**Differential drive wheel unit for heavy automated guided vehicles**

**Who needs it and why**
- Builders of indoor AGVs that carry pallets, machines and car bodies.
- They want one bolt-on unit that carries, drives, steers and brakes: two driven wheels side by side that can turn at different speeds.

**Targets**
- Load on the unit: 3000 kg.
- Pull at the floor: 3200 N for short times. Speed: at least 50 m/min.
- Steering: at least ±105°, at 25°/s or faster, with 860 N·m available for short times.
- Both wheels keep carrying when the floor under one is 12 mm higher.
- If power fails, the unit brakes by itself and holds 3000 kg on a 4% ramp.

**Limits**
- Mounting face no more than 370 mm above the floor; ground clearance at least 30 mm.
- Steers within a circle of 820 mm. No more than 185 mm from the steering axis to either side, across the wheels.
- Mass: no more than 90 kg.

**Interfaces**
- Flat chassis face with eight places for M10 screws on a 270 mm circle; at least six must be used.
- Only leads may stand above that face. The vehicle holds the motor drives, fuses and stop circuit.
- 48 V supply; 3750 W of rated motor power in total.

**Duty and environment**
- Frequent starts and stops; steering in swings of a few seconds.
- Dusty halls with concrete floors, 5 to 40 °C. No lubricant on the floor.
- Wheels wear, and must change without opening the gears.

**Business**
- 300 units a year.
- Works cost up to €7,000 with motors; one-off tooling up to €30,000.
- Processes and suppliers are open.

---

**What three tonnes ask of two wheels**

1. **Loads.** 3000 kg is 29.4 kN, or 14.7 kN a wheel on a level floor. I choose 250 mm wheels, so 3200 N of pull is 3200 × 0.125 = 400 N·m at the axle. The treads are 80 mm wide and 244 mm apart at their centres. Polyurethane of 95 Shore A is to carry the load.

2. **One traction motor, with a mechanical differential.** Two motors could drive a wheel each and steer by their difference. At the full pull they would give 1600 N × 0.244 m = 390 N·m of steering, against 860 N·m asked. They also need a second set of traction gears and a second brake, which the cost aim doesn't favour. So one 3.0 kW servo drives both wheels and a 750 W servo steers, which uses the 3750 W exactly.

3. **The motor lies across the axle.** Between the treads there are 164 mm, and the servo's body is 160 mm long, so it can't lie there with its gears. It points away from the axle and ends 362 mm from the steering axis.

**Keeping both wheels on the floor**

4. **One pin under the turning plate.** On a rigid axle a 12 mm step would put nearly all the load on one tread. The axle therefore rocks ±4°, which allows 244 × tan 4° = 17 mm. On a 12 mm step the pin moves 11 mm toward the lower wheel, which then carries 14.7 × (1 + 11/122) = 16 kN. The housing's top edges meet the plate as stops.

5. **Pin and bushes.** Full pull acts 228 mm below the pin and adds 730 N·m. Over the 172 mm between the lugs' centres this makes 14.7 + 4.2 = 18.9 kN at one lug. With about 27 mm to the bush's centre, the 30 mm pin of hardened 42CrMo4 sees about 195 MPa. Its bushes are phosphor bronze.

6. **A short load path.** The lugs stand mostly under the bearing's inner ring, so the weight passes through the 10 mm plate mainly as pressure. The slewing bearing has 36 balls of 16 mm on a 214 mm circle. Its outer ring carries the steering teeth and chassis threads, and its inner ring leaves a 137 mm bore for leads.

**Steering without a motor in the way**

7. **The steering motor rides on the plate.** A motor fixed to the chassis beside the ring would hang in the path of the turning wheels, and none may stand above the face. Instead its 20-tooth pinion walks round the fixed ring of 155 teeth.

8. **Torque.** With a 70:1 reducer the ratio is 70 × 155/20 = 542.5, and 3000 rpm gives 33°/s. 860 N·m is 111 N·m at the reducer. The 19.4 A current limit allows 1150 N·m, or 148 N·m there, and loads its shaft with 148/0.0188 = 7.9 kN. I therefore specify a high-torque 60 mm reducer: 70 N·m continuous, 150 N·m and 8 kN short-time. Turning on the spot fully loaded should take about 450 N·m, or 58 N·m at the reducer; this is an estimate to be tested.

9. **End of travel.** A screw in the outer ring trips an inductive switch at about ±120° and meets a steel pin at ±123°.

**Forty to one between motor and floor**

10. **Planetary stage, then spiral bevels.** A 40:1 worm at an assumed 70% efficiency would give 10.6 × 40 × 0.7 = 297 N·m. A 10:1 planetary stage and a 4:1 bevel pair, at an assumed 95%, give 401 N·m at the 85 A limit. The planet carrier floats on its spline, so three planets share the load. The gears are carburised 16MnCr5, except for the planetary stage's ring gear, which is 42CrMo4.

11. **Wheels with their own bearings.** Each flanged half shaft runs in a 32006 and a 32007 tapered bearing, back to back. The tread's centre lies 1 mm outside the outer bearing, which takes up to 16 × 35.5/25.5 = 22.3 kN from the weight, counted between mid-widths. The differential's case has separate bearings. Once its cap is off, a wheel comes off its flange with eight screws, and the gears stay shut.

12. **Braking.** The servo's spring-applied brake gives 5 × 40/0.125 = 1600 N at the floor. A 4% ramp asks 1177 N.

**Leads that twist instead of pull**

13. All leads meet on the steering axis, pass through the bearing and form a free loop above it. They are torsion cable, 1.5 m long. The vehicle clamps them at least 0.8 m from their tie, so 120° becomes 150° a metre.

**Making 300 a year**

- **Housing, side carriers, wheel cores:** sand-cast ductile iron. Patterns suit the tooling limit, and cores form the gear room in one piece. The shapes need draft and machining stock; bearing seats and spigots are ground.
- **Plate and lugs:** laser-cut S355, then machined and painted. This needs no press tools.
- **Slewing rings:** 42CrMo4, milled or turned, with hardened and ground raceways. The outer ring is hobbed.
- **Spur gears:** hobbed. **Bevel gears:** ball-milled, which avoids special cutters; the spiral pair is lapped together.
- **Shafts, pins, stops, filling plug, planet carrier and its washer, differential case and lid, cartridge, spacers:** turned steel, ground where bearings sit. **Pivot bushes:** turned bronze.
- **Reducer body:** turned 42CrMo4 with a broached annulus.
- **Motor adapter:** milled aluminium.
- **Treads:** polyurethane cast onto the cores in a mould.
- **Hub caps, shims and thrust washers:** laser-cut sheet.
- **Bought:** servos, steering reducer, rolling bearings, seals, switches, nuts, screws and cables.

**Assembly and service**

1. Fill the slewing bearing through its radial hole; pin the plug and fit the seals.
2. Build the differential, the pinion cartridge and both side carriers. Grind each spacer to its measured gap.
3. Press the pivot bushes into the housing, then put in the cartridge, differential and carriers. Shims under the flanges set bevel mesh and case preload.
4. Add the reducer body, adapter and traction servo. Tighten the shaft clamp through the adapter's access hole, then plug it.
5. Screw lugs, steering gearmotor and slewing bearing to the plate; shrink on the pinion.
6. Lower the plate over the axle, push in the pin and lock it.
7. Fit the wheels, fill with semi-fluid grease, lay the leads and set the switches.

The reducer screw under the ring's teeth has a hexagon head, so a flat spanner reaches it with the ring in place. To change the reducer, the unit must come off the vehicle and the pinion must be pulled first, since its 44 mm don't pass the plate's 40 mm bore.

**Check against the brief**

- Load 3000 kg: the design load throughout; proof test to be done. The treads are specified for 1500 kg, but a 12 mm step puts 16 kN, or 1630 kg, on one; their supplier must rate them for that.
- Pull 3200 N: open. 401/0.125 = 3208 N, so no reserve; efficiency to be tested. It counts on 10 N·m from the servo at its rated 80.5 A, but 3.0 kW at 3000 rpm is 9.55 N·m, which gives about 3060 N at 85 A. The ratio must rise; speed allows 47:1.
- Speed: met, 59 m/min against 50.
- Steering: met, ±120° and 33°/s against ±105° and 25°/s; 1150 N·m against 860 N·m.
- Floor difference: met, 17 mm against 12.
- Brake and ramp: met by calculation, 1600 N against 1177 N. It closes without current.
- Mounting height: met, 331 mm against 370. Ground clearance: met with new treads, 36 mm under the drain boss against 30; wear and squash together may take 6 mm.
- Steering circle: met, about 730 mm against 820.
- Side reach: met, 166 mm level over the cap screws and about 177 mm fully rocked, against 185.
- Mass: estimated 70 to 77 kg against 90; to be weighed.
- Chassis: met, seven M10; the limit screw takes the eighth place. Only leads stand above the face.
- Supply: met for the motors, 48 V and 3750 W. The brake and the limit switches also need 24 V, and the encoders 5 V, from the vehicle's drives.
- Duty and temperature: not shown; bearing life and the servos' heating must be worked out, then tested.
- Dust and lubricant: lip seals, O-rings and a filtered breather, but the steering teeth lie open and a guard for them isn't in the model yet; to be tested.
- Wheel change: met, by the eight screws on each flange.
- Cost and tooling: not costed; quotes to set against €7,000 and €30,000 are still needed. One traction servo, sand castings and laser-cut plate serve them.

**Weak spots that stay open**

- Above 540 N·m of steering the reducer is in its short-time range, and at the current limit its shaft load is almost at 8 kN. The drive's limit must stay set, and lower: 19.4 A assumes about 91% efficiency, and above 92% it passes 150 N·m. 860 N·m needs about 14.5 A. The ratings also need a supplier's word.
- The bevel flanks see an estimated 1250 MPa at rated torque before load factors. With these the stress must be worked out before release, and the pair enlarged if it is too high; their life must be tested.
- The bevel pinion's threads must stay soft, so the heat treater needs that instruction on the order.
- Ground spacers and picked shims need a skilled fitter.
- Lead life depends on where the vehicle clamps the loop; the cable's maker must confirm 150° a metre.

design.py (build123d, millimetres) builds the pieces and their assembly, and ends with product, the parts list, where each made piece names the folder of its shop programs. Its other words: bodies: what moves as one, the first standing still; joins: how the copies of a body hold; joints: a tree, each at 0 in the pose drawn; stops: copies that meet at the end of a range; couples: gears, screws, belts and cables; cables: drawn only; order: each copy with the way it comes from, and how far; show: about six seconds of the product at work; stands: false if it is held, hung or bolted down; mounted: what a wall, door or bench holds; part_of: the larger machine; carries: the load of its use; yearly: how many are made in a year; spec: the ratings, loads, sizes and flows of such a product; drives: what moves each axis; tools: tool points with their payload. Part 1 of 3:

FILE: design.py
"""Twin-wheel AGV steering drive with a mechanical differential, 3000 kg, 48 V.

The toothed outer ring is bolted under the vehicle. A plate turns with the inner ring, and the axle rocks under it on a pin.
One servo drives both wheels through a 10:1 planetary stage, a 4:1 spiral bevel pair and a bevel differential, all in semi-fluid gear grease up to the axle's centre.
Screws, plugs and the limit dog are set with threadlocker.
Turned outlines are lists of (diameter, z) or (diameter, z, chamfer). In the axle, a piece's z is its distance from the differential's centre.
"""

from math import acos, asin, atan, cos, degrees, hypot, log, pi, radians, sin, sqrt, tan
from typing import NamedTuple

from build123d import *


class Holes(NamedTuple):
    circle: float
    count: int
    start: float = 0

    def angles(self):
        return [self.start + k * 360 / self.count for k in range(self.count)]

    def points(self, x=0, y=0):
        return [(x + u, y + v) for u, v in (polar(self.circle / 2, a) for a in self.angles())]


class Spur(NamedTuple):
    module: float
    teeth: int
    shift: float = 0
    backlash: float = 0.05
    pressure: float = 20

    @property
    def tip(self):
        return self.module * (self.teeth + 2 * self.shift + 2)

    @property
    def root(self):
        return self.module * (self.teeth + 2 * self.shift - 2.5)


class Bevel(NamedTuple):
    """A bevel gear with its apex at the origin and stub teeth; spiral is their angle, the same all along the face."""
    module: float
    teeth: int
    mate: int
    face: float
    shift: float = 0
    spiral: float = 0

    @property
    def cone(self):
        return atan(self.teeth / self.mate)

    @property
    def length(self):
        return self.module * hypot(self.teeth, self.mate) / 2

    @property
    def addendum(self):
        return self.module * (0.8 + self.shift)

    @property
    def dedendum(self):
        return self.module * (1.05 - self.shift)

    def twist(self, distance):
        """The degrees by which the teeth have turned about the axis since the middle of the face, so far from the apex."""
        return degrees(tan(radians(self.spiral)) / sin(self.cone) * log(distance / (self.length - self.face / 2)))

    def at(self, height, toe=False):
        """(diameter, z) of a point so high above the pitch cone, at the heel or scaled to the toe."""
        f = 1 - toe * self.face / self.length
        return 2 * f * (self.length * sin(self.cone) + height * cos(self.cone)), f * (self.length * cos(self.cone) - height * sin(self.cone))


class Bearing(NamedTuple):
    bore: float
    outside: float
    width: float
    cup: float = 0


def polar(radius, angle):
    return radius * cos(radians(angle)), radius * sin(radians(angle))


# ---- Main sizes
HEIGHT = 331
WHEEL_D = 250
AXLE_Z = WHEEL_D / 2
PIVOT_Z = 228
PLATE_Z, PLATE_T = 283, 10
STEER_RANGE, ROCK_RANGE = 120, 4
STOP_RANGE = 123  # where the steering meets its hard stops, behind the limit switches
MOTOR_RPM = 3000  # both servos

# ---- Fits and threads
SEAT = 0.01  # k6 under a bearing ring that is clamped along its axis
TIGHT = 0.03  # n6 or N7 at a ring that only its fit holds
SPIGOT = 0.03  # play of a centring spigot
PRESS = 0.04  # ground pin in a reamed hole
PITCH = {4: 0.7, 5: 0.8, 6: 1, 8: 1.25, 10: 1.5, 12: 1.75}
CLEAR = {4: 4.5, 5: 5.5, 6: 6.6, 8: 9}
DOWEL_D, DOWEL_L = 6, 16
DOWEL_PLAY, DOWEL_FLOAT = 0.05, 0.5  # one dowel of a pair locates; the other clocks, in a slot with this play across it and this room each way along it
EDGE = 0.4  # break on the cut edges that a hand or a lead meets

# ---- Slewing bearing; z = 0 in the plane of the balls
RING_GEAR = Spur(2, 155, -0.5, 0.1)
RING_TOP, RING_TEETH_TOP, RING_BOTTOM, INNER_BOTTOM = 20, 15, -14, -18
RACE_Z = HEIGHT - RING_TOP
RING_BOSS_D, RING_BORE, INNER_D, CABLE_BORE = 288, 216, 212, 137
TIP_CHAMFER_TOP, TIP_CHAMFER_BOTTOM = 1, 0.5  # on the ring's teeth
CHASSIS_HOLES, CHASSIS_THREAD, CHASSIS_DEPTH = Holes(270, 8), 10, 20  # chassis face: M10 on PCD 270; the limit dog takes one of the eight places
RING_ANGLE = 142.5  # where the limit dog stands
DOG_THREAD, DOG_RECESS_D = 8, 14
DOG_L, DOG_GAP = 30, 1  # the dog is screwed home, and its tip then passes so far above the plate and the switches
DOG_RECESS_DEPTH = HEIGHT - DOG_L - DOG_GAP - PLATE_Z - PLATE_T
DOG_NECK_DEPTH = 9  # a clearance hole under the recess takes the dog's unthreaded neck, so that its head seats
BALL_D, BALLS = 16, Holes(214, 36)
RACE_R, RACE_OFFSET = 8.4, 0.26  # gothic arch for four-point contact
SEAL_SLOT, SEAL_DEPTH, UPPER_SEAL_Z, LOWER_SEAL_Z = 2, 2.5, 16, -16.5
SEAL_LIP_D, SEAL_LIFT = 205, 0.4  # the lips are lifted so far by the faces that they run on
INNER_HOLES, INNER_HEAD_D, INNER_HEAD_DEPTH = Holes(170, 8), 14, 12
INNER_DOWELS, DOWEL_SEAT = Holes(170, 2, 67.5), 7  # in blind holes of the plate
PLUG_ANGLE, PLUG_D, PLUG_PIN_R = 112.5, 20, 84
PLUG_FROM, PLUG_TO = 69, 105.4
PLUG_RELIEF = 0.15  # the plug's raceway lies back so far, and each ball passes it unloaded
NIPPLE_ANGLE, NIPPLE_THREAD, NIPPLE_DEPTH = 22.5, 6, 8

# ---- Turning plate and steering drive
PLATE_D, LOBE_R, LOBE_BLEND = 310, 39, 30
PINION_GEAR = Spur(2, 20, 0, 0.1)
LOBE_ANGLE = 17
PINION_CENTRES = RING_GEAR.module * ((RING_GEAR.teeth + PINION_GEAR.teeth) / 2 + RING_GEAR.shift)
LOBES = [polar(PINION_CENTRES, LOBE_ANGLE), polar(PINION_CENTRES, -LOBE_ANGLE)]
REDUCER_D, REDUCER_PILOT, REDUCER_HOLES = 60, 40, Holes(52, 4, 45)  # 60 mm planetary frame: pilot 40, 4 x M5 on PCD 52
REDUCER_STEPS = (-21, -84, -92, -113)  # ends of flange, body, collar and motor adapter
REDUCER_HEAD_D, REDUCER_HEAD_DEPTH = 9.5, 5.5
REDUCER_SCREW_L, COVERED_SCREW_L, REDUCER_THREAD_DEPTH = 16, 20, 13
REDUCER_DOWELS, REDUCER_DOWEL_D, REDUCER_DOWEL_L = Holes(50, 2), 5, 12  # pressed into the reducer's flange, they back up the screws' grip against its torque
REDUCER_DOWEL_PLAY = 0.1  # both stand in radial slots under the plate, so that the pilot alone centres the reducer
STEER_SHAFT_D, STEER_SHAFT_TOP, STEER_KEY = 16, 35, 5
STEER_SHOULDER_D, STEER_KEY_L = 20, 22  # key DIN 6885 5 x 5 x 22
STEER_MOTOR_L, STEER_MOTOR_PILOT, STEER_MOTOR_HOLES, STEER_MOTOR_SHAFT_D = 107, 50, Holes(70, 4, 45), 14  # 60 mm servo frame
STEER_RATIO = 70
PINION_FROM, PINION_TEETH_FROM, PINION_TO, PINION_HUB_D = PLATE_T, 15, STEER_SHAFT_TOP, 28
PINION_BORE = STEER_SHAFT_D - 0.02  # ground so much under its own reducer's measured shaft, and shrunk on dry, at no more than 200 C: the fit carries the reversing torque and the key backs it up
KEY_TEETH = 6  # the key stands so many teeth on from the mesh
SWITCH_PAST = 2  # a switch trips when the dog's edge reaches its middle, 1.7 degrees early, and stays covered up to the stop
SWITCH_ANGLES = (RING_ANGLE - STEER_RANGE - SWITCH_PAST, RING_ANGLE + STEER_RANGE + SWITCH_PAST)
SWITCH_THREAD, SWITCH_PITCH = 8, 1
STOP_D, STOP_H, STOP_SHANK_D = 12, 3.5, 10  # headed pins in the plate, in the dog's way
STOP_ANGLES = [RING_ANGLE + way * (STOP_RANGE + 2 * degrees(asin((DOG_THREAD + STOP_D) / 2 / CHASSIS_HOLES.circle))) for way in (-1, 1)]

# ---- Rocking pivot; z = 0 on the lug's inner face
LUG_X, LUG_T, LUG_W, LUG_R, LUG_SLOPE = 76, 20, 130, 27, 35
LUG_TOP = PLATE_Z - PIVOT_Z
LUG_SCREWS, LUG_DOWELS, LUG_THREAD_DEPTH = (-48, -20, 20, 48), (-34, 34), 17
PIN_D, PIN_HEAD_D, PIN_HEAD_T = 30, 44, 5
PIN_LOCK_D, PIN_LOCK_DEPTH = 6, 3  # holes for the dog points of the lock screws, on the side that bears no load
BUSH_D, BUSH_FLANGE_D = 36, 46
BUSH_PRESS, BUSH_PLAY, BUSH_FLOAT = 0.06, 0.1, 0.3  # the bore closes by about 0.05 when pressed in, and is greased
BOSS_D, BOSS_FROM, BOSS_TO = 48, 42, 72

# ---- Axle housing
DRUM_D, DRUM_HALF, DRUM_INSIDE, DRUM_BORE, DRUM_RIM = 169, 60, 158, 143, 42
DRAFT, NECK_SLOPE = 1, 0.02  # degrees; and the slope of the stock on the neck's face
DRUM_HOLES, DRUM_THREAD_DEPTH = Holes(155, 10, 18), 11
THROAT_D, NECK_D, NECK_FROM, NECK_FACE = 112, 140, 86, 108
THROAT_INSIDE = 98
NECK_BORE, NECK_BORE_DEPTH = 104, 10
REDUCER_BOLTS, REDUCER_BOLT_L, NECK_THREAD_DEPTH = Holes(122, 6, 15), 70, 12
TOWER_X, TOWER_Y, TOWER_TOP, CROSS_WALL, SIDE_WALL = 55, 58, 154, 10, 6
PORT_D, PORT_Y, PORT_Z = 26, 38, 91  # cable ports
OIL_BOSS_D, OIL_BOSS_TO, OIL_THREAD, OIL_PITCH, FILLER_Y = 24, 89, 12, 1.5, 26
CAST_FILLET = 4
CORD, CORD_GROOVE_W, CORD_GROOVE_DEPTH = 2.5, 3.4, 2

# ---- Bearings of the axle
B32006, B32007, B6006 = Bearing(30, 55, 17, 13), Bearing(35, 62, 18, 14), Bearing(30, 55, 13)
LARGE_CUP_SEAT, SMALL_CUP_SEAT, CASE_JOURNAL = B32007.outside - TIGHT, B32006.outside - TIGHT, B32007.bore + TIGHT
NUT_THREAD, NUT_PITCH, NUT_D, NUT_T, RELIEF_D, RELIEF_W = 30, 1.5, 45, 7, 27.6, 3
NUT_SLOT_W, NUT_SLOT_DEPTH = 5, 2
TAB_T, TAB_RING_D, TAB_D, TAB_W, TAB_REACH = 1.25, 38, 49, 5, 12.55  # MB6 tab washer under the KM6 nut
TAB_SLOT_W, TAB_SLOT_FLOOR = 6, 12.3
SHIM_T = 0.5  # under the flanges of carriers and cartridge; picked from 0.2 to 0.8 to set the bevel pair's mesh and the case's preload
SPACER_D = 40  # each spacer is ground to the gap that is measured between its two cones, less 0.03 for preload
SMALL_SPACER_D = 35  # abutment at the small face of a 32006 cone, inside its cage
WHEEL_NUT_T = 9  # it locks by a steel friction ring; a pronged tube spanner no wider than the nut reaches it through the case's cup
LARGE_SHOULDER_D, SMALL_SHOULDER_D, CAGE_ROOM = 55, 49, 4  # abutments of the 32007 and 32006 cups
KNOCK_OUT_W, KNOCK_OUT_D = 10, 54.4  # two slots, through which the outer wheel cup is drifted out

# ---- Wheels, half shafts and side carriers
WHEEL_FROM, WHEEL_TO, CORE_D, TREAD_ROUND = 82, 162, 217, 4
RECESS_D, CAP_Z, CAP_D, CAP_T, CAP_HOLES = 198, 159, 148, 2, Holes(130, 6)
WEB_T, POCKET_D, HUB_D, RIM_BORE = 8, 98, 104, 202  # the web is so thick at the rim and under the screws; its back is a cone from the rim to the hub's face
WEB_FILLET = 8  # between web and rim
FLANGE_FROM, FLANGE_TO, FLANGE_D, PILOT_D, WHEEL_HOLES = 132, 141, 98, 50, Holes(80, 8, 22.5)
PILOT_L = 12  # the wheel hangs on it while its screws are out
CASE_BEARING_Z, INNER_BEARING_Z, OUTER_BEARING_Z = 47, 78, 103
CARRIER_D, CARRIER_FROM, CARRIER_TO, CARRIER_FLANGE_D, CARRIER_FLANGE_T, CARRIER_SPIGOT_Z = 76, 49, 130, 170, 10, 51
CARRIER_RECESS_D = 131
SEAL = Bearing(45, 62, 8)
SPLINE = Spur(1.25, 18)  # involute spline 25 x 1.25
SPLINE_FROM, SPLINE_TO, SPLINE_NECK_D, SPLINE_NECK_TO, JOURNAL_D = 14, 30, 19.2, 42, 26

# ---- Bevel pair and differential
BEVEL_PRESSURE, BEVEL_BACKLASH = 22.5, 0.1
CROWN, BEVEL_PINION = Bevel(3.5, 40, 10, 22, -0.35, -30), Bevel(3.5, 10, 40, 22, 0.35, 30)  # the pair is lapped together after hardening; its plans leave that out
SIDE_GEAR, DIFF_PLANET = Bevel(4, 14, 10, 12, -0.15), Bevel(4, 10, 14, 12, 0.15)
CROWN_BACK, CROWN_HOLES, CROWN_THREAD_DEPTH = 36, Holes(112, 8, 22.5), 12
SIDE_GEAR_BACK, DIFF_PLANET_BACK, THRUST_T, END_PLAY = 29, 32, 1.5, 0.1
SIDE_SEAT, PLANET_SEAT = SIDE_GEAR_BACK + END_PLAY + THRUST_T, DIFF_PLANET_BACK + END_PLAY + THRUST_T
SIDE_WASHER_D, PLANET_WASHER_D = 50, 30
SIDE_HUB_D, SIDE_HUB_TO, SIDE_HUB_PLAY = 32, 35, 0.2  # the hub centres the washer on the gear, and the gear in the case
CASE_D, CASE_BORE, CASE_FLANGE_D, CASE_FLANGE_T, CASE_STEP_Z, CASE_END_Z = 88, 62, 128, 5, -28, -38
CASE_MOUTH = CROWN_BACK + CASE_FLANGE_T
REGISTER_D, REGISTER_DEPTH = 82, 3
POCKET_W, POCKET_R, POCKET_FLOOR = 48, 8.5, -24
WINDOW_D, WINDOW_Z = 32, -4  # two windows dip into the grease at every turn
CROSS_PIN_D, CROSS_PIN_L, LOCK_PIN_D, LOCK_PIN_L, LOCK_PIN_X, PUNCH_D = 14, 87, 5, 40, 38.5, 4
FLAT_FROM, FLAT_TO, FLAT_DEPTH = 12, 35, 0.8  # flats on the cross pin lead it through the planets to their washers
PINION_BACK, TAIL_BEARING_Z = 73, 96
DRIVE_SPLINE, DRIVE_FROM, DRIVE_TO = Spur(2.5, 8, 0.45, 0.08, 30), 122, 133  # DIN 5480 25 x 2.5 x 8, from the planet carrier
DRIVE_TIP, DRIVE_FORM, DRIVE_ROOT, DRIVE_BORE, DRIVE_FLOOR = 24.5, 19.6, 18.2, 20, 25  # diameters of the shaft and of the hub
CARTRIDGE_D, CARTRIDGE_FROM = 66, 75
PASSAGES, PASSAGE_D = Holes(82, 4), 10  # through the cartridge: the planetary stage shares the axle's grease and its vent

# ---- Traction reducer
BODY_D, BODY_FROM, BODY_TO, BODY_BORE, SPIGOT_L = 132, 111, 159, 112, 6.5
BODY_SPIGOT = BODY_BORE - 0.1  # play for faces that are not ground
THIN_CORD, THIN_GROOVE_W, THIN_GROOVE_DEPTH, THIN_GROOVE_AT = 2, 2.7, 1.6, 2  # an O-ring on the spigot at each end of the body
SUN, PLANET, ANNULUS = Spur(1, 12, 0.3), Spur(1, 48, -0.3, 0.1), Spur(1, 108, -0.3, -0.08)
PLANETS = Holes(SUN.module * (SUN.teeth + PLANET.teeth), 3)
PLANET_FROM, PLANET_TO, PLANET_PLAY = 138, 151, 0.2
NEEDLE = Bearing(12, 18, 12)
ARM_FROM, ARM_R, ARM_HUB_D = 127, 11, 44
CARRIER_FLOAT = 0.2  # the carrier floats on its spline, so that the three planets share the load
SUN_SHANK_D, SUN_SHANK_TO, INPUT_BEARING_Z = 10, 165, 164  # the sun is hobbed by itself and pressed into its shaft
INPUT_SEAL = Bearing(35, 52, 7)
SLEEVE_D, SLEEVE_FROM, SLEEVE_TO, SLIT_W, SLIT_FROM = 28, 181, 196, 1.5, 180
COLLAR_D, COLLAR_T, COLLAR_SCREW_Y = 48, 15, 19
ADAPTER_W, ADAPTER_CORNER, ADAPTER_TO = 135, 3, 202
ADAPTER_ROOM_D, ADAPTER_ROOM_Z, BOLT_HEAD_D, BOLT_HEAD_Z = 96, 182, 9.5, 168
ACCESS_THREAD = 12
TRAVEL_RATIO = (1 + ANNULUS.teeth / SUN.teeth) * CROWN.teeth / BEVEL_PINION.teeth

# ---- Traction servo; z = 0 on its flange, x up
MOTOR_W, MOTOR_PILOT, MOTOR_HOLES, MOTOR_SHAFT_D = 130, 110, Holes(145, 4, 45), 22  # 130 mm servo frame: pilot 110, 4 x M8 on PCD 145
MOTOR_SHAFT_L, MOTOR_THREAD_DEPTH = 35, 16  # the shaft is ordered short to suit the adapter; the frame's usual one is 57
MOTOR_FLANGE_T, MOTOR_FRAME_TO, MOTOR_SHIELD_TO, MOTOR_COVER_TO, MOTOR_L = 11, 112, 121, 142, 160
MOTOR_RIB_AT, MOTOR_RIB_W = 36, 13
MOTOR_SEAMS = (17, 106)  # the frame lies between its two end shields
MOTOR_POSTS = Holes(101, 4, 45)
BRAKE_D, BRAKE_TO, BRAKE_DISC_D, BRAKE_DISC_Z, BRAKE_DISC_T, BRAKE_SHAFT_D = 83, 139.5, 66, 123, 3, 15  # under the rear cover
MOTOR_TIES = [(58, 36), (-36, 58), (-58, -36), (36, -58)]
GLAND_AT, ELBOW_AT = (62, -21, 136), (44, 20, 147)
GLAND_H, ELBOW_H, ELBOW_L, ELBOW_TURN = 27, 47, 30, -25
GLAND_SCREWS, ELBOW_SCREWS = Holes(43, 4, 45), Holes(29, 4, 45)
TIE_Z, TIE_W, TIE_T = 136, 4.8, 1.3

# ---- Harness
BUNDLE_D = 20
BUNDLE = {"U": (4.05, -1.15), "V": (0, 5.9), "W": (-4.05, -1.15), "earth": (-5.65, 4.45), "encoder": (0, -6.9), "brake": (5.95, 4.65)}  # the traction leads, seen along their way
TIE_ANGLES = {"brake": 12.5, "U": 18, "V": 25, "encoder": 31.5, "earth": 36, "W": 41.5}  # from the top of the reducer
GATHER_Z = 280  # here the leads meet on the steering axis
LOOP_ANGLE, LOOP_END, LOOP_DROP = -45, 150, 12  # the free loop leaves the ring this way
LOOP = {  # lead: its side offset and height at the crown of the loop, and at its plug
    "U": (-25, 373, -28, 365), "V": (-34, 366, -40, 354), "W": (-14, 370, -14, 362), "earth": (-42, 366, -51, 354), "encoder": (-5, 359, 3, 353), "brake": (-22, 361, -2, 369),
    "steering power": (-20, 346, -20, 343), "steering encoder": (10, 342, 22, 341), "left limit": (-52, 355, -50, 340), "right limit": (-42, 350, -38, 338)}


# ---------------------------------------------------------------- Sketches and features that recur

def corners(outline):
    """The (radius, z) points of a turned outline, with its chamfers cut."""
    plain = [Vector(p[0] / 2, p[1]) for p in outline]
    points = []
    for k, p in enumerate(outline):
        around = (plain[k - 1], plain[(k + 1) % len(plain)])
        points += [plain[k] + (q - plain[k]).normalized() * p[2] for q in around] if len(p) > 2 else [plain[k]]
    return [(p.X, p.Y) for p in points]


def section(outline, plane=Plane.XZ):
    with BuildSketch(plane) as sketch:
        with BuildLine():
            Polyline(*corners(outline), close=True)
        make_face()
    return sketch.sketch


def sleeve(bore, outside, z0, z1, edge=0.3):
    return [(bore, z0, edge), (outside, z0, edge), (outside, z1, edge), (bore, z1, edge)]


def groove(d, floor, z0, z1):
    return [(d, z0), (floor, z0), (floor, z1), (d, z1)]


def tap_drill_depth(d, depth):
    return depth + 2 * PITCH[d]


def tapped_holes(d, depth):
    """Blind threads down from the current locations, with the tap drill's run-on."""
    down = (Align.CENTER, Align.CENTER, Align.MAX)
    Cylinder(d / 2, depth, align=down, mode=Mode.SUBTRACT)
    Cylinder((d - PITCH[d]) / 2, tap_drill_depth(d, depth), align=down, mode=Mode.SUBTRACT)


def plain_holes(d, depth):
    Cylinder(d / 2, depth, align=(Align.CENTER, Align.CENTER, Align.MAX), mode=Mode.SUBTRACT)


def dowel_slot(d, play=DOWEL_PLAY):
    """The slot in which a dowel is free along x."""
    with BuildSketch() as slot:
        SlotOverall(d + 2 * DOWEL_FLOAT, d + play)
    return slot.sketch


def spur_flank(gear, root, tip, steps=4):
    """(radius, half the tooth's angle) from root to tip."""
    pitch, alpha = gear.module * gear.teeth / 2, radians(gear.pressure)
    base = pitch * cos(alpha)
    half = (gear.module * (pi / 2 + 2 * gear.shift * tan(alpha)) - gear.backlash) / (2 * pitch) + tan(alpha) - alpha
    rolls = [sqrt(max((d / 2 / base) ** 2 - 1, 0)) for d in (root, tip)]
    flank = [(base * hypot(1, t), degrees(half - t + atan(t))) for t in (rolls[0] + (rolls[1] - rolls[0]) * k / steps for k in range(steps + 1))]
    return [(root / 2, flank[0][1])] * (root / 2 < base) + flank


def spur_outline(gear, root=None, tip=None, turn=0, z=0, round_to=None):
    """Involute teeth, the first one on +x; round_to is the diameter that round roots reach."""
    root, tip = root or gear.root, tip or gear.tip
    flank, step = spur_flank(gear, root, tip), 360 / gear.teeth
    edges = []
    for k in range(gear.teeth):
        a = turn + k * step
        rising, falling = ([polar(r, a + way * half) for r, half in flank] for way in (-1, 1))
        for side in (rising, falling):
            edges += [Edge.make_line(*side[:2])] * (len(side) > 5) + [Edge.make_spline([Vector(p) for p in side[-5:]])]
        edges.append(Edge.make_three_point_arc(rising[-1], polar(tip / 2, a), falling[-1]))
        edges.append(Edge.make_three_point_arc(falling[0], polar((round_to or root) / 2, a + step / 2), polar(root / 2, a + step - flank[0][1])))
    return Pos(0, 0, z) * Face(Wire(edges))


def bevel_flank(gear, steps=5):
    """The middle of the gap on +x and one of its flanks, a spherical involute from the round root to past the tip, laid on the plane of the heel."""
    alpha = radians(BEVEL_PRESSURE)
    base = asin(sin(gear.cone) * cos(alpha))
    root, tip = gear.cone - atan(gear.dedendum / gear.length), gear.cone + atan((gear.addendum + 0.1 * gear.module) / gear.length)
    along, up = Vector(sin(gear.cone), 0, cos(gear.cone)), Vector(cos(gear.cone), 0, -sin(gear.cone))

    def unrolled(g):
        return acos(cos(g) / cos(base)) / sin(base) - acos(tan(base) / tan(g)) if g > base else 0

    def on_flank(g):
        half = (pi / 2 - 2 * gear.shift * tan(alpha) + BEVEL_BACKLASH / gear.module) / gear.teeth + unrolled(g) - unrolled(gear.cone)
        ray = Vector(sin(g) * cos(half), sin(g) * sin(half), cos(g))
        return ray * (gear.length / ray.dot(along))

    bottom = along * gear.length - up * gear.dedendum
    start = max((root + (tip - root) * k / 100 for k in range(50)), key=lambda g: (on_flank(g) - bottom).dot(up) / (on_flank(g) - bottom).length ** 2)
    return bottom, [on_flank(start + (tip - start) * (k / steps) ** 1.5) for k in range(steps + 1)]


def gap_edges(gear, size=1):
    """Root, flanks and roof of the gap on +x, in the plane of the heel; size scales them about the apex and turns them on along the spiral."""
    bottom, flank = bevel_flank(gear)
    along, up = Vector(sin(gear.cone), 0, cos(gear.cone)), Vector(cos(gear.cone), 0, -sin(gear.cone))

    def wound(ray):
        point = ray
        for _ in range(15):
            point = ray.rotate(Axis.Z, gear.twist(point.length) - gear.twist(gear.length))
            point *= gear.length / point.dot(along)
        return point.rotate(Axis.Z, gear.twist(size * gear.length)) * size

    left, right = ([wound(Vector(p.X, way * p.Y, p.Z)) for p in flank] for way in (1, -1))
    roof = wound(Vector(flank[-1].X, 0, flank[-1].Z) + up * gear.module / 2)
    return [Edge.make_spline(left), Edge.make_three_point_arc(left[0], wound(bottom), right[0]), Edge.make_spline(right), Edge.make_three_point_arc(right[-1], roof, left[-1])]


def bevel_gap(gear):
    """The room between two teeth, which tapers toward the apex."""
    first, last, steps = 0.9 - gear.face / gear.length, 1.15, 10 if gear.spiral else 1
    return Solid.make_loft([Wire(gap_edges(gear, first * (last / first) ** (k / steps))) for k in range(steps + 1)], ruled=not gear.spiral)


def cut_bevel_teeth(gear):
    gap = bevel_gap(gear)
    with PolarLocations(0, gear.teeth):
        add(gap, mode=Mode.SUBTRACT)


def race_point(angle, radius=RACE_R):
    """(radius, z) on the raceway, at an angle about the ball from the outward direction."""
    u, v = polar(1, angle)
    return BALLS.circle / 2 + radius * u - RACE_OFFSET * (1 if u > 0 else -1), radius * v - RACE_OFFSET * (1 if v > 0 else -1)


def raceway(radius=RACE_R):
    reach = sqrt(radius**2 - RACE_OFFSET**2) - RACE_OFFSET
    apexes = [(BALLS.circle / 2 + u, v) for u, v in (polar(reach, 90 * k) for k in range(5))]
    with BuildSketch(Plane.XZ) as sketch:
        with BuildLine():
            for k in range(4):
                ThreePointArc(apexes[k], race_point(45 + 90 * k, radius), apexes[k + 1])
        make_face()
    return sketch.sketch


def radial(angle, radius, z=0):
    """A place on a radius, its z pointing outward."""
    return Rot(0, 0, angle) * Pos(radius, 0, z) * Rot(0, 90, 0)


def seam(outline, z):
    """The line where two parts of a bought case meet, all round its outline."""
    with BuildSketch(Plane.XY.offset(z)) as line:
        Circle(outline.bounding_box().diagonal)
        offset(outline, -0.5, mode=Mode.SUBTRACT)
    extrude(line.sketch, 0.6, mode=Mode.SUBTRACT)


def turned(outline):
    with BuildPart() as piece:
        revolve(section(outline), Axis.Z)
    return piece.part


# ---------------------------------------------------------------- Slewing bearing

OUTER_RING = [(RING_BORE, RING_BOTTOM, 0.5), (RING_GEAR.tip, RING_BOTTOM, TIP_CHAMFER_BOTTOM), (RING_GEAR.tip, RING_TEETH_TOP, TIP_CHAMFER_TOP), (RING_BOSS_D, RING_TEETH_TOP), (RING_BOSS_D, RING_TOP, 1),
              (RING_BORE, RING_TOP, 0.5), *groove(RING_BORE, RING_BORE + 2 * SEAL_DEPTH, UPPER_SEAL_Z + SEAL_SLOT, UPPER_SEAL_Z)]
INNER_RING = [(CABLE_BORE, INNER_BOTTOM, 0.5), (INNER_D, INNER_BOTTOM, 0.3), *groove(INNER_D, INNER_D - 2 * SEAL_DEPTH, LOWER_SEAL_Z, LOWER_SEAL_Z + SEAL_SLOT),
              (INNER_D, RING_TEETH_TOP, 0.5), (CABLE_BORE, RING_TEETH_TOP, 1)]
RING_DOWEL_DEPTH = DOWEL_L - DOWEL_SEAT + 1
FILLING_PLUG = [(0, PLUG_FROM), (PLUG_D - SPIGOT, PLUG_FROM, 0.5), (PLUG_D - SPIGOT, PLUG_TO, 0.3), (0, PLUG_TO)]


def make_outer_ring():
    with BuildPart() as ring:  # both ends of every tooth and the mouths of the chassis holes are broken; that is left undrawn
        revolve(section(OUTER_RING), Axis.Z)
        revolve(raceway(), Axis.Z, mode=Mode.SUBTRACT)
        with Locations((0, 0, RING_TOP)):
            with Locations(*CHASSIS_HOLES.points()[1:]):
                plain_holes(CHASSIS_THREAD, CHASSIS_DEPTH)
                Hole((CHASSIS_THREAD - PITCH[CHASSIS_THREAD]) / 2)  # drilled through
            with Locations(CHASSIS_HOLES.points()[0]):  # tapped through for the limit dog
                CounterBoreHole(DOG_THREAD / 2, DOG_RECESS_D / 2, DOG_RECESS_DEPTH)
                plain_holes(CLEAR[DOG_THREAD], DOG_RECESS_DEPTH + DOG_NECK_DEPTH)
        extrude(spur_outline(RING_GEAR, tip=RING_GEAR.tip + 0.2, z=RING_BOTTOM), RING_TOP - RING_BOTTOM, dir=(0, 0, 1), mode=Mode.INTERSECT)
    return ring.part


def make_inner_ring():
    with BuildPart() as ring:
        revolve(section(INNER_RING), Axis.Z)
        revolve(raceway(), Axis.Z, mode=Mode.SUBTRACT)
        with Locations((0, 0, RING_TEETH_TOP)):
            with Locations(*INNER_HOLES.points()):
                CounterBoreHole(CLEAR[8] / 2, INNER_HEAD_D / 2, INNER_HEAD_DEPTH)
                CounterSinkHole(CLEAR[8] / 2, INNER_HEAD_D / 2 + EDGE, counter_sink_angle=90)
            with Locations(polar(PLUG_PIN_R, PLUG_ANGLE)):
                Hole(DOWEL_D / 2)
        locating, clocking = INNER_DOWELS.points()
        with Locations(Pos(*locating, INNER_BOTTOM) * Rot(180, 0, 0)):
            plain_holes(DOWEL_D, RING_DOWEL_DEPTH)
        extrude(Pos(*clocking, INNER_BOTTOM) * Rot(0, 0, INNER_DOWELS.start) * dowel_slot(DOWEL_D), RING_DOWEL_DEPTH, mode=Mode.SUBTRACT)
        with Locations(radial(PLUG_ANGLE, INNER_D / 2)):  # the balls go in here
            plain_holes(PLUG_D, INNER_D / 4)
        with Locations(radial(NIPPLE_ANGLE, INNER_D / 2)):  # grease way to the balls
            plain_holes(NIPPLE_THREAD - PITCH[NIPPLE_THREAD], INNER_D / 4)
        with Locations(radial(NIPPLE_ANGLE, CABLE_BORE / 2 + NIPPLE_DEPTH)):
            plain_holes(NIPPLE_THREAD, 2 * NIPPLE_DEPTH)
    return ring.part


def make_filling_plug():
    with BuildPart() as plug:
        revolve(section(FILLING_PLUG, Plane.ZX), Axis.X)
        revolve(raceway(RACE_R + PLUG_RELIEF), Axis.Z, mode=Mode.SUBTRACT)
        with Locations((PLUG_PIN_R, 0, 0)):
            Hole(DOWEL_D / 2)
    return plug.part


def make_ball():
    with BuildPart() as ball:
        Sphere(BALL_D / 2)
    return ball.part


def make_ball_spacer():
    half_pitch = BALLS.circle / 2 * sin(pi / BALLS.count)
    with BuildPart() as spacer:
        Cylinder(BALL_D / 2 - 1.5, BALL_D / 2)
        with Locations((0, 0, half_pitch), (0, 0, -half_pitch)):
            Sphere(BALL_D / 2 + 0.03, mode=Mode.SUBTRACT)
    return spacer.part


def make_closing_spacer():
    with BuildPart() as spacer:  # flat, so that the last ball passes between two of them
        Cylinder(BALL_D / 2 - 0.25, 1.2)
    return spacer.part


def make_upper_seal():
    root, z = RING_BORE + 2 * SEAL_DEPTH, UPPER_SEAL_Z
    return turned([(root, z), (root, z + SEAL_SLOT), (INNER_D + 1, z + SEAL_SLOT), (SEAL_LIP_D, RING_TEETH_TOP + 0.8), (SEAL_LIP_D, RING_TEETH_TOP - SEAL_LIFT), (SEAL_LIP_D + 3, RING_TEETH_TOP - SEAL_LIFT), (INNER_D + 1, z)])


def make_lower_seal():
    root, z, lip = INNER_D - 2 * SEAL_DEPTH, LOWER_SEAL_Z, RING_BORE + 8
    return turned([(root, z), (RING_BORE, z), (lip, RING_BOTTOM - 0.8), (lip, RING_BOTTOM + SEAL_LIFT), (lip - 3, RING_BOTTOM + SEAL_LIFT), (RING_BORE, z + SEAL_SLOT), (root, z + SEAL_SLOT)])


def make_grease_nipple():
    with BuildPart() as nipple:  # DIN 71412 A, M6
        revolve(section([(2, -5.5), (NIPPLE_THREAD, -5.5, 0.5), (NIPPLE_THREAD, 3), (4.5, 4.5), (4.5, 6), (6.5, 7.5), (6.5, 8.5), (4, 10.5), (2, 10.5)]), Axis.Z)
        with BuildSketch():
            RegularPolygon(3.5, 6, major_radius=False)
            Circle(1, mode=Mode.SUBTRACT)
        extrude(amount=3)
    return nipple.part


# ---------------------------------------------------------------- Turning plate, lugs and pins

SWITCH_POINTS, STOP_POINTS = ([polar(CHASSIS_HOLES.circle / 2, a) for a in angles] for angles in (SWITCH_ANGLES, STOP_ANGLES))
LUG_SCREW_POINTS, LUG_DOWEL_POINTS = ([(way * (LUG_X + LUG_T / 2), y) for way in (1, -1) for y in row] for row in (LUG_SCREWS, LUG_DOWELS))
# One of the reducer's screws lies under the ring's teeth. It has a hexagon head above the plate, so that a flat spanner frees the reducer with the ring in place
COVERED_SCREW, *OPEN_SCREWS = sorted(REDUCER_HOLES.points(*LOBES[0]), key=lambda p: hypot(*p))
SUNK_SCREWS = [(x, way * y) for way in (1, -1) for x, y in OPEN_SCREWS]
REDUCER_SLOT_DEPTH, LUG_DOWEL_DEPTH = REDUCER_DOWEL_L / 2 + 1, DOWEL_L / 2 + 1
SINK_D = {6: 13.44, 8: 17.92}  # ISO 10642 heads
STEERING_STOP = [(0, 0.5 - PLATE_T), (STOP_SHANK_D + PRESS, 0.5 - PLATE_T, 0.8), (STOP_SHANK_D + PRESS, 0), (STOP_D, 0), (STOP_D, STOP_H, 0.3), (0, STOP_H)]
PIN_END, BUSH_END = -2 * LUG_X - LUG_T, BOSS_FROM - LUG_X  # one pin runs through both lugs and both bushes
PIVOT_PIN = [(0, PIN_END), (PIN_D - SPIGOT, PIN_END, 1), (PIN_D - SPIGOT, LUG_T), (PIN_HEAD_D, LUG_T, 0.3), (PIN_HEAD_D, LUG_T + PIN_HEAD_T, 0.5), (0, LUG_T + PIN_HEAD_T)]
PIN_LOCKS = [(-LUG_SLOPE, LUG_T / 2), (180 + LUG_SLOPE, PIN_END + LUG_T / 2)]  # angle and z
PIVOT_BUSH = [(PIN_D + BUSH_PLAY, BUSH_END, 0.5), (BUSH_D + BUSH_PRESS, BUSH_END, 0.8), (BUSH_D + BUSH_PRESS, BOSS_TO - LUG_X), (BUSH_FLANGE_D, BOSS_TO - LUG_X, 0.3),
              (BUSH_FLANGE_D, -BUSH_FLOAT, 0.3), (PIN_D + BUSH_PLAY, -BUSH_FLOAT, 0.8)]


def plate_outline():
    with BuildSketch() as outline:
        Circle(PLATE_D / 2)
        with Locations(*LOBES):
            Circle(LOBE_R)
        with Locations((LOBES[0][0], 0)):
            Rectangle(LOBE_R, 2 * LOBES[0][1])
        fillet([v for v in outline.vertices() if v.X > 0 and abs(v.Y) > 1 and abs(v.Y) != LOBES[0][1] and v.X < LOBES[0][0] + LOBE_R - 1], LOBE_BLEND)
    return outline.sketch


def make_turning_plate():
    with BuildPart() as plate:  # the mouths of the small holes are broken too; that is left undrawn
        extrude(plate_outline(), PLATE_T)
        with Locations((0, 0, PLATE_T)):
            Hole(CABLE_BORE / 2)
            with Locations(*LOBES):  # the second lobe stays empty
                Hole(REDUCER_PILOT / 2)
        chamfer(plate.faces().filter_by(Plane.XY).edges(), EDGE)
        with Locations((0, 0, PLATE_T)):
            with Locations(*[p for lobe in LOBES for p in REDUCER_HOLES.points(*lobe)]):
                Hole(CLEAR[5] / 2)
            with Locations(*SUNK_SCREWS):
                plain_holes(REDUCER_HEAD_D, REDUCER_HEAD_DEPTH)
            with Locations(*INNER_HOLES.points()):
                Hole(8 / 2)
            with Locations(*SWITCH_POINTS):
                Hole(SWITCH_THREAD / 2)
            with Locations(*STOP_POINTS):
                Hole(STOP_SHANK_D / 2)
            with Locations(*INNER_DOWELS.points()):
                plain_holes(DOWEL_D, DOWEL_SEAT)
            with Locations(*LUG_DOWEL_POINTS):
                Hole(DOWEL_D / 2)
            with Locations(*LUG_SCREW_POINTS):
                CounterSinkHole(CLEAR[8] / 2, SINK_D[8] / 2 + 0.2, counter_sink_angle=90)
        for x, y in REDUCER_DOWELS.points(*LOBES[0]):
            extrude(Pos(x, y) * dowel_slot(REDUCER_DOWEL_D, REDUCER_DOWEL_PLAY), REDUCER_SLOT_DEPTH, mode=Mode.SUBTRACT)
    return plate.part


def make_steering_stop():
    return turned(STEERING_STOP)


def lug_outline(top=LUG_TOP):
    tangent = polar(LUG_R, -LUG_SLOPE)
    shoulder = tangent[1] + (LUG_W / 2 - tangent[0]) / tan(radians(LUG_SLOPE))
    with BuildSketch() as outline:
        with BuildLine():
            Polyline(tangent, (LUG_W / 2, shoulder), (LUG_W / 2, top), (-LUG_W / 2, top), (-LUG_W / 2, shoulder), (-tangent[0], tangent[1]))
            ThreePointArc((-tangent[0], tangent[1]), (0, -LUG_R), tangent)
        make_face()
    return outline.sketch


def make_pivot_lug():
    with BuildPart() as lug:
        extrude(lug_outline(), LUG_T, dir=(0, 0, 1))
        chamfer(lug.faces().filter_by(Plane.XY).edges(), EDGE)
        revolve(section([(0, 0), (PIN_D + 2, 0), (PIN_D, 1), (PIN_D, LUG_T - 1), (PIN_D + 2, LUG_T), (0, LUG_T)]), Axis.Z, mode=Mode.SUBTRACT)
        with Locations(*[Pos(x, LUG_TOP, LUG_T / 2) * Rot(-90, 0, 0) for x in LUG_SCREWS]):
            tapped_holes(8, LUG_THREAD_DEPTH)
        locating, clocking = (Pos(x, LUG_TOP, LUG_T / 2) * Rot(-90, 0, 0) for x in LUG_DOWELS)
        with Locations(locating):
            plain_holes(DOWEL_D, LUG_DOWEL_DEPTH)
        extrude(clocking * dowel_slot(DOWEL_D), -LUG_DOWEL_DEPTH, mode=Mode.SUBTRACT)
        with Locations(radial(-LUG_SLOPE, LUG_R + 1, LUG_T / 2)):  # set screw that locks the pin
            plain_holes(8, LUG_R)
    return lug.part


def make_pivot_pin():
    with BuildPart() as pin:
        revolve(section(PIVOT_PIN), Axis.Z)
        with Locations(*[radial(angle, PIN_D / 2, z) for angle, z in PIN_LOCKS]):
            plain_holes(PIN_LOCK_D, PIN_LOCK_DEPTH)
    return pin.part


def make_pivot_bush():
    return turned(PIVOT_BUSH)


def make_limit_switch():
    with BuildPart() as switch:
        revolve(section([(0, 0), (SWITCH_THREAD, 0, 0.4), (SWITCH_THREAD, -18), (6.5, -18), (6.5, -25, 1), (0, -25)]), Axis.Z)
    return switch.part


# ---------------------------------------------------------------- Steering drive; z = 0 on the plate's underside

STEERING_PINION = [(PINION_BORE, PINION_FROM, 0.8), (PINION_HUB_D, PINION_FROM, 0.5), (PINION_HUB_D, PINION_TEETH_FROM), (PINION_GEAR.tip, PINION_TEETH_FROM, 0.5), (PINION_GEAR.tip, PINION_TO, 0.5),
                   (PINION_BORE, PINION_TO, 0.5)]
KEYWAY_TO = STEER_SHAFT_D / 2 + 2.3
STEER_CLAMP = Pos(10.5, 0, REDUCER_STEPS[3] + 12) * Rot(90, 0, 0)
STEER_PLUG_THREAD, STEER_PLUG_PITCH, STEER_PLUG_L = 8, 0.75, 5  # it shuts the way to the clamp screw


def make_steering_pinion():
    with BuildPart() as pinion:
        revolve(section(STEERING_PINION), Axis.Z)
        extrude(spur_outline(PINION_GEAR, tip=PINION_GEAR.tip + 0.2), PINION_TO, dir=(0, 0, 1), mode=Mode.INTERSECT)
        Box(KEYWAY_TO, STEER_KEY, PINION_TO, align=(Align.MIN, Align.CENTER, Align.MIN), mode=Mode.SUBTRACT)
    return pinion.part


def make_steering_key():
    with BuildPart() as key:
        with BuildSketch(Plane.YZ.offset(STEER_SHAFT_D / 2 - 3)):
            with Locations((0, (PINION_FROM + STEER_SHAFT_TOP) / 2)):
                SlotOverall(STEER_KEY_L, STEER_KEY, rotation=90)
        extrude(amount=STEER_KEY)
    return key.part


def make_steering_reducer_flange():
    with BuildPart() as flange:
        bore = STEER_SHOULDER_D + 0.05
        revolve(section([(bore, 3), (REDUCER_PILOT - SPIGOT, 3, 0.5), (REDUCER_PILOT - SPIGOT, 0), (REDUCER_D, 0, 0.5), (REDUCER_D, REDUCER_STEPS[0], 0.4), (bore, REDUCER_STEPS[0])]), Axis.Z)
        with Locations(*REDUCER_HOLES.points()):
            tapped_holes(5, REDUCER_THREAD_DEPTH)
        with Locations(*REDUCER_DOWELS.points()):
            plain_holes(REDUCER_DOWEL_D, REDUCER_DOWEL_L / 2)
    return flange.part


def make_steering_reducer_body():
    top, bottom = REDUCER_STEPS[:2]
    return turned([(48, top), (REDUCER_D, top), *groove(REDUCER_D, REDUCER_D - 1.5, bottom + 13, bottom + 10), (REDUCER_D, bottom), (30.05, bottom), (30.05, bottom + 8), (48, bottom + 8)])


def make_steering_reducer_adapter():
    top, step, bottom = REDUCER_STEPS[1:]
    with BuildPart() as adapter:
        with BuildSketch(Plane.XY.offset(bottom)) as square:
            Rectangle(REDUCER_D, REDUCER_D)
            chamfer(square.vertices(), 3)
        extrude(amount=step - bottom)
        revolve(section([(0, step), (REDUCER_D - 0.5, step), (REDUCER_D - 0.5, top), (0, top)]), Axis.Z)
        revolve(section([(0, top), (34, top), (34, bottom + 4), (STEER_MOTOR_PILOT, bottom + 4), (STEER_MOTOR_PILOT, bottom), (0, bottom)]), Axis.Z, mode=Mode.SUBTRACT)
        with Locations(*[Pos(x, y, bottom) * Rot(180, 0, 0) for x, y in STEER_MOTOR_HOLES.points()]):
            tapped_holes(4, 10)
        with Locations(STEER_CLAMP * Pos(0, 0, REDUCER_D / 2)):  # way to the clamp screw
            plain_holes(STEER_PLUG_THREAD, REDUCER_D / 2)
        with Locations(Pos(REDUCER_D / 2, -18, bottom + 8) * Rot(0, 90, 0)):
            plain_holes(3, 2)
    return adapter.part


def make_steering_reducer_output():
    carrier_top, carrier_bottom = REDUCER_STEPS[0] - 0.1, REDUCER_STEPS[1] + 8.1
    with BuildPart() as output:
        revolve(section([(0, STEER_SHAFT_TOP), (STEER_SHAFT_D, STEER_SHAFT_TOP, 0.5), (STEER_SHAFT_D, PINION_FROM), (STEER_SHOULDER_D, PINION_FROM), (STEER_SHOULDER_D, carrier_top),
                         (46, carrier_top), (46, carrier_bottom), (10.1, carrier_bottom), (10.1, carrier_bottom + 14), (0, carrier_bottom + 14)]), Axis.Z)
        add(make_steering_key(), mode=Mode.SUBTRACT)
        with Locations((0, 0, STEER_SHAFT_TOP)):
            plain_holes(5, 12)
    return output.part


def make_steering_reducer_input():
    body, bottom = REDUCER_STEPS[1], REDUCER_STEPS[3]
    with BuildPart() as hub:
        revolve(section([(0, body + 21.9), (10, body + 21.9), (10, body + 7.5), (30, body + 7.5), (30, bottom + 5), (STEER_MOTOR_SHAFT_D, bottom + 5), (STEER_MOTOR_SHAFT_D, bottom + 30), (0, bottom + 30)]), Axis.Z)
        with Locations(STEER_CLAMP):
            Box(12, 14, 1.2, mode=Mode.SUBTRACT)
            with Locations((0, 0, 15)):
                CounterBoreHole(4 / 2, 7.4 / 2, 15 - 3, 30)
                plain_holes(CLEAR[4], 15)
    return hub.part


def make_steering_motor_case():
    with BuildPart() as case:
        with BuildSketch() as flange:
            Rectangle(REDUCER_D, REDUCER_D)
            chamfer(flange.vertices(), 2)
        extrude(amount=-7)
        for width, start, length in ((REDUCER_D - 1.5, 7, 82), (REDUCER_D, 7, 6), (REDUCER_D, 87, STEER_MOTOR_L - 87)):  # frame, front and rear shields
            with BuildSketch(Plane.XY.offset(-start)) as shield:
                Rectangle(width, width)
                with GridLocations(REDUCER_D, REDUCER_D, 2, 2):
                    RectangleRounded(19, 19, 4, mode=Mode.SUBTRACT)
            extrude(amount=-length)
        with BuildSketch(Plane.XY.offset(-13)):  # flutes
            with PolarLocations(REDUCER_D / 2 - 0.75, 4):
                with Locations(*[(0, y) for y in (-16, -12, 12, 16)]):
                    Circle(1)
        extrude(amount=-74, mode=Mode.SUBTRACT)
        seam(shield.sketch_local, -98)  # encoder cover
        Cylinder((STEER_MOTOR_PILOT - SPIGOT) / 2, 3, align=(Align.CENTER, Align.CENTER, Align.MIN))
        with Locations((-REDUCER_D / 2 - 4, 0, -88), (0, REDUCER_D / 2, -22)):  # encoder and power outlets
            Box(18, 18, 16)
        revolve(section([(0, 3), (15.05, 3), (15.05, -12), (52, -12), (52, -80), (12.05, -80), (12.05, -88), (46, -88), (46, -104), (0, -104)]), Axis.Z, mode=Mode.SUBTRACT)
        with Locations(*STEER_MOTOR_HOLES.points()):
            plain_holes(CLEAR[4], 7)
    return case.part


def stator(outside, bore, z0, z1, heads):
    """Twelve wound teeth in a laminated yoke."""
    with BuildPart() as part:
        with BuildSketch(Plane.XY.offset(z0 + heads)):
            Circle(outside / 2)
            Circle(bore / 2, mode=Mode.SUBTRACT)
            with PolarLocations(bore / 2, 12, 15):
                Rectangle((outside - bore) * 0.7, bore / 30, mode=Mode.SUBTRACT)
        extrude(amount=z1 - z0 - 2 * heads)
        with BuildSketch(Plane.XY.offset(z0)):
            with PolarLocations((outside + bore) / 4.1, 12):
                RectangleRounded((outside - bore) / 3, bore / 4.5, 1)
        extrude(amount=z1 - z0)
    return part.part


def make_steering_motor_stator():
    return stator(52, 30, -78, -14, 6)


def make_steering_motor_rotor():
    return turned([(0, 30), (STEER_MOTOR_SHAFT_D, 30, 0.5), (STEER_MOTOR_SHAFT_D, 3), (15, 3), (15, -12.1), (20, -12.1), (20, -20), (29, -20), (29, -72), (18, -72), (18, -79.9), (12, -79.9), (12, -92), (0, -92)])

def make_steering_motor_encoder():
    return turned([(12.5, -88), (40, -88), (40, -100), (0, -100), (0, -93), (12.5, -93)])


# ---------------------------------------------------------------- Axle housing

ALONG_X = Plane((0, 0, 0), (0, 1, 0), (0, 0, 1))  # outlines about the input's axis: z runs toward -x
PIVOT_H = PIVOT_Z - AXLE_Z
FILLER, DRAIN = Pos(0, FILLER_Y, OIL_BOSS_TO), Rot(180, 0, 0) * Pos(0, 0, OIL_BOSS_TO)


def housing_outside(stock=0):
    """The casting's outer body, parted at y = 0; stock lies on the faces that are machined."""
    half, slope = DRUM_HALF + stock, tan(radians(DRAFT))
    face, top = NECK_FACE + stock + bool(stock) * NECK_D / 2 * NECK_SLOPE, TOWER_TOP + stock
    with BuildPart() as body:
        revolve(section([(0, -half), (DRUM_D, -half), (DRUM_D + 2 * half * slope, 0), (DRUM_D, half), (0, half)], Plane.XY), Axis.Y)
        with BuildSketch(Plane.XZ):
            Rectangle(2 * TOWER_X + TOWER_Y * slope, top + TOWER_Y * slope + 0.1, align=(Align.CENTER, Align.MIN))
        extrude(amount=TOWER_Y, both=True, taper=DRAFT)
        fillet([e for e in body.edges().filter_by(GeomType.BSPLINE) if 0 < e.center().Z < DRUM_D / 2], CAST_FILLET)
        neck = [(0, 0), (THROAT_D, 0), (THROAT_D, NECK_FROM), (NECK_D, NECK_FROM + 4), (NECK_D, face), (0, face)]
        revolve(section(neck, ALONG_X), Axis.X)
        for way in (1, -1) * bool(stock):
            split(bisect_by=Plane((-face, 0, 0), z_dir=(1, way * NECK_SLOPE, 0)))
        boss = [(0, -BOSS_TO - stock * 1.3), (BOSS_D, -BOSS_TO - stock), (BOSS_D, BOSS_TO + stock), (0, BOSS_TO + stock * 1.3)]
        revolve(section(boss, ALONG_X.offset(PIVOT_H)), Axis((0, 0, PIVOT_H), (1, 0, 0)))
        fillet([e for e in body.edges().filter_by(GeomType.BSPLINE) if abs(hypot(e.center().Y, e.center().Z - PIVOT_H) - BOSS_D / 2) < 0.1], CAST_FILLET)
        revolve(section([(0, 0), (OIL_BOSS_D, 0), (OIL_BOSS_D, -OIL_BOSS_TO), (0, -OIL_BOSS_TO - 0.3)]), Axis.Z)
    return body.part


def gear_room(stock=0, past=0):
    """The cored room for the gears; past: how far it runs on beyond the faces."""
    end, bore, rim = DRUM_HALF + past, DRUM_BORE - 2 * stock, DRUM_RIM + stock * 16 / (DRUM_INSIDE - DRUM_BORE)
    with BuildPart() as room:
        drum = [(0, -end), (bore, -end), (bore, -rim), (DRUM_INSIDE, 8 - DRUM_RIM), (DRUM_INSIDE, DRUM_RIM - 8), (bore, rim), (bore, end), (0, end)]
        revolve(section(drum, Plane.XY), Axis.Y)
        revolve(section([(0, 0), (THROAT_INSIDE, 0), (THROAT_INSIDE, NECK_FACE + past), (0, NECK_FACE + past)], ALONG_X), Axis.X)
    return room.part


def tower_room(past=0):
    """The cored pocket through which the cables rise."""
    with BuildPart() as room:
        with BuildSketch():
            RectangleRounded(2 * (TOWER_X - CROSS_WALL), 2 * (TOWER_Y - SIDE_WALL), CAST_FILLET)
        extrude(amount=TOWER_TOP + past)
        Cylinder(DRUM_D / 2 + 0.5, 2 * DRUM_HALF, rotation=(90, 0, 0), mode=Mode.SUBTRACT)
        with Locations((0, FILLER_Y)):
            Cylinder(OIL_BOSS_D / 2, 2 * OIL_BOSS_TO, mode=Mode.SUBTRACT)
        with Locations(*[(way * (BOSS_FROM + CROSS_WALL), 0, PIVOT_H) for way in (1, -1)]):
            Cylinder(BOSS_D / 2, 2 * CROSS_WALL, rotation=(0, 90, 0), mode=Mode.SUBTRACT)
    return room.part


def make_axle_housing():
    with BuildPart() as housing:
        add(housing_outside())
        add(gear_room(), mode=Mode.SUBTRACT)
        split(bisect_by=Plane.XY.offset(TOWER_TOP), keep=Keep.BOTTOM)  # the top's edges along x are the stops of the rocking axle
        add(tower_room(), mode=Mode.SUBTRACT)
        for way in (1, -1):
            mouth = [(0, way * DRUM_HALF), (DRUM_BORE + 2, way * DRUM_HALF), (DRUM_BORE, way * (DRUM_HALF - 1)), (0, way * (DRUM_HALF - 1))]
            revolve(section(mouth, Plane.XY), Axis.Y, mode=Mode.SUBTRACT)
            with Locations(Rot(-90 * way, 0, 0) * Pos(0, 0, DRUM_HALF)):
                with Locations(*DRUM_HOLES.points()):
                    tapped_holes(6, DRUM_THREAD_DEPTH)
            with Locations(*[Pos(way * (TOWER_X + 2), y, PORT_Z) * Rot(0, 90 * way, 0) for y in (PORT_Y, -PORT_Y)]):
                plain_holes(PORT_D, CROSS_WALL + 2 + CAST_FILLET)
        floor = NECK_FACE - NECK_BORE_DEPTH
        revolve(section([(0, floor), (NECK_BORE, floor), (NECK_BORE, NECK_FACE - 1), (NECK_BORE + 2, NECK_FACE), (0, NECK_FACE)], ALONG_X), Axis.X, mode=Mode.SUBTRACT)
        with Locations(Rot(0, -90, 0) * Pos(0, 0, NECK_FACE)):
            with Locations(*REDUCER_BOLTS.points()):
                tapped_holes(5, NECK_THREAD_DEPTH)
        bush_bore = [(0, -BOSS_TO), (BUSH_D + 2, -BOSS_TO), (BUSH_D, 1 - BOSS_TO), (BUSH_D, BOSS_TO - 1), (BUSH_D + 2, BOSS_TO), (0, BOSS_TO)]
        revolve(section(bush_bore, ALONG_X.offset(PIVOT_H)), Axis((0, 0, PIVOT_H), (1, 0, 0)), mode=Mode.SUBTRACT)
        with Locations(*[place * Pos(0, 0, 1) for place in (FILLER, DRAIN)]):
            plain_holes(OIL_THREAD, 14)
    return housing.part


def make_grommet():
    return turned(sleeve(PORT_D - 3, PORT_D + 0.4, -CROSS_WALL / 2 - 2, CROSS_WALL / 2 + 2, 0.6))  # in each port that cables pass


def make_oil_plug():
    return set_screw(OIL_THREAD, 10)


def make_breather():
    with BuildPart() as breather:  # in the filler hole
        revolve(section([*shank(OIL_THREAD, 9), (OIL_THREAD, 1), (10, 1), (10, 8), (14, 8), (14, 12, 1.5), (0, 12)]), Axis.Z)
        with BuildSketch(Plane.XY.offset(1)):
            RegularPolygon(7, 6, major_radius=False)
        extrude(amount=5)
        with Locations((0, 0, 7)):
            Cylinder(0.75, OIL_THREAD, rotation=(90, 0, 0), mode=Mode.SUBTRACT)
            plain_holes(4, 16)
    return breather.part


# ---------------------------------------------------------------- Side carriers, half shafts and wheels

CARRIER_BACK = DRUM_HALF + SHIM_T
CARRIER_FACE = CARRIER_BACK + CARRIER_FLANGE_T
CASE_SHOULDER = CASE_BEARING_Z + B32007.width
INNER_SHOULDER, LAND_TO = INNER_BEARING_Z + B32006.width, OUTER_BEARING_Z - CAGE_ROOM
SEAL_Z = CARRIER_TO - SEAL.width
CARRIER_CORD_Z = CARRIER_SPIGOT_Z + 2.5
SIDE_CARRIER = [(LARGE_CUP_SEAT, CARRIER_FROM, 1), (CARRIER_D - 4, CARRIER_FROM, 0.5), (CARRIER_D - 4, CARRIER_SPIGOT_Z), (CARRIER_D, DRUM_HALF), (CARRIER_RECESS_D - 4, DRUM_HALF), (CARRIER_RECESS_D, CARRIER_SPIGOT_Z),
                (DRUM_BORE - SPIGOT, CARRIER_SPIGOT_Z, 1), *groove(DRUM_BORE - SPIGOT, DRUM_BORE - 2 * CORD_GROOVE_DEPTH, CARRIER_CORD_Z, CARRIER_CORD_Z + CORD_GROOVE_W), (DRUM_BORE - SPIGOT, CARRIER_BACK),
                (CARRIER_FLANGE_D, CARRIER_BACK, 0.5), (CARRIER_FLANGE_D, CARRIER_FACE, 0.5), (CARRIER_D + 12, CARRIER_FACE), (CARRIER_D, CARRIER_FACE + 10), (CARRIER_D, CARRIER_TO, 1),
                (LARGE_CUP_SEAT, CARRIER_TO, 1), (LARGE_CUP_SEAT, OUTER_BEARING_Z), (LARGE_SHOULDER_D, OUTER_BEARING_Z), (LARGE_SHOULDER_D, LAND_TO), (SMALL_SHOULDER_D, LAND_TO),
                (SMALL_SHOULDER_D, INNER_SHOULDER), (SMALL_CUP_SEAT, INNER_SHOULDER), (SMALL_CUP_SEAT, CASE_SHOULDER, 0.5), (LARGE_CUP_SEAT, CASE_SHOULDER)]
SHAFT_THREAD_FROM, SHAFT_THREAD_TO = INNER_BEARING_Z - WHEEL_NUT_T - 2.5, INNER_BEARING_Z - 0.5
SHAFT_JOURNAL = JOURNAL_D - 0.2  # the wheel's own bearings carry the shaft; the case only pilots it
HALF_SHAFT = [(0, SPLINE_FROM), (SPLINE.tip, SPLINE_FROM, 1), (SPLINE.tip, SPLINE_TO), (SPLINE_NECK_D, SPLINE_TO), (SPLINE_NECK_D, SPLINE_NECK_TO), (SHAFT_JOURNAL, SPLINE_NECK_TO), (SHAFT_JOURNAL, SHAFT_THREAD_FROM),
              (NUT_THREAD, SHAFT_THREAD_FROM, 1), (NUT_THREAD, SHAFT_THREAD_TO), (RELIEF_D, SHAFT_THREAD_TO), (RELIEF_D, SHAFT_THREAD_TO + RELIEF_W), (B32006.bore + SEAT, SHAFT_THREAD_TO + RELIEF_W),
              (B32006.bore + SEAT, OUTER_BEARING_Z + 0.5), (B32007.bore + SEAT, OUTER_BEARING_Z + 0.5, 0.5), (B32007.bore + SEAT, OUTER_BEARING_Z + B32007.width),
              (SEAL.bore, OUTER_BEARING_Z + B32007.width, 1.5), (SEAL.bore, FLANGE_FROM, 1), (FLANGE_D, FLANGE_FROM, 0.5), (FLANGE_D, FLANGE_TO, 0.5),
              (PILOT_D - SPIGOT, FLANGE_TO), (PILOT_D - SPIGOT, FLANGE_TO + PILOT_L, 1), (0, FLANGE_TO + PILOT_L)]
SPACER_BORE, SPACER_STEP_Z = B32006.bore + 0.1, INNER_SHOULDER + CAGE_ROOM
WHEEL_SPACER = [(SPACER_BORE, INNER_SHOULDER, 0.3), (SMALL_SPACER_D, INNER_SHOULDER, 0.3), (SMALL_SPACER_D, SPACER_STEP_Z), (SPACER_D, SPACER_STEP_Z, 0.3),
                (SPACER_D, OUTER_BEARING_Z, 0.3), (SPACER_BORE, OUTER_BEARING_Z, 0.3)]
WEB_Z, BOLT_SEAT_Z = CAP_Z - WEB_T, FLANGE_TO + WEB_T
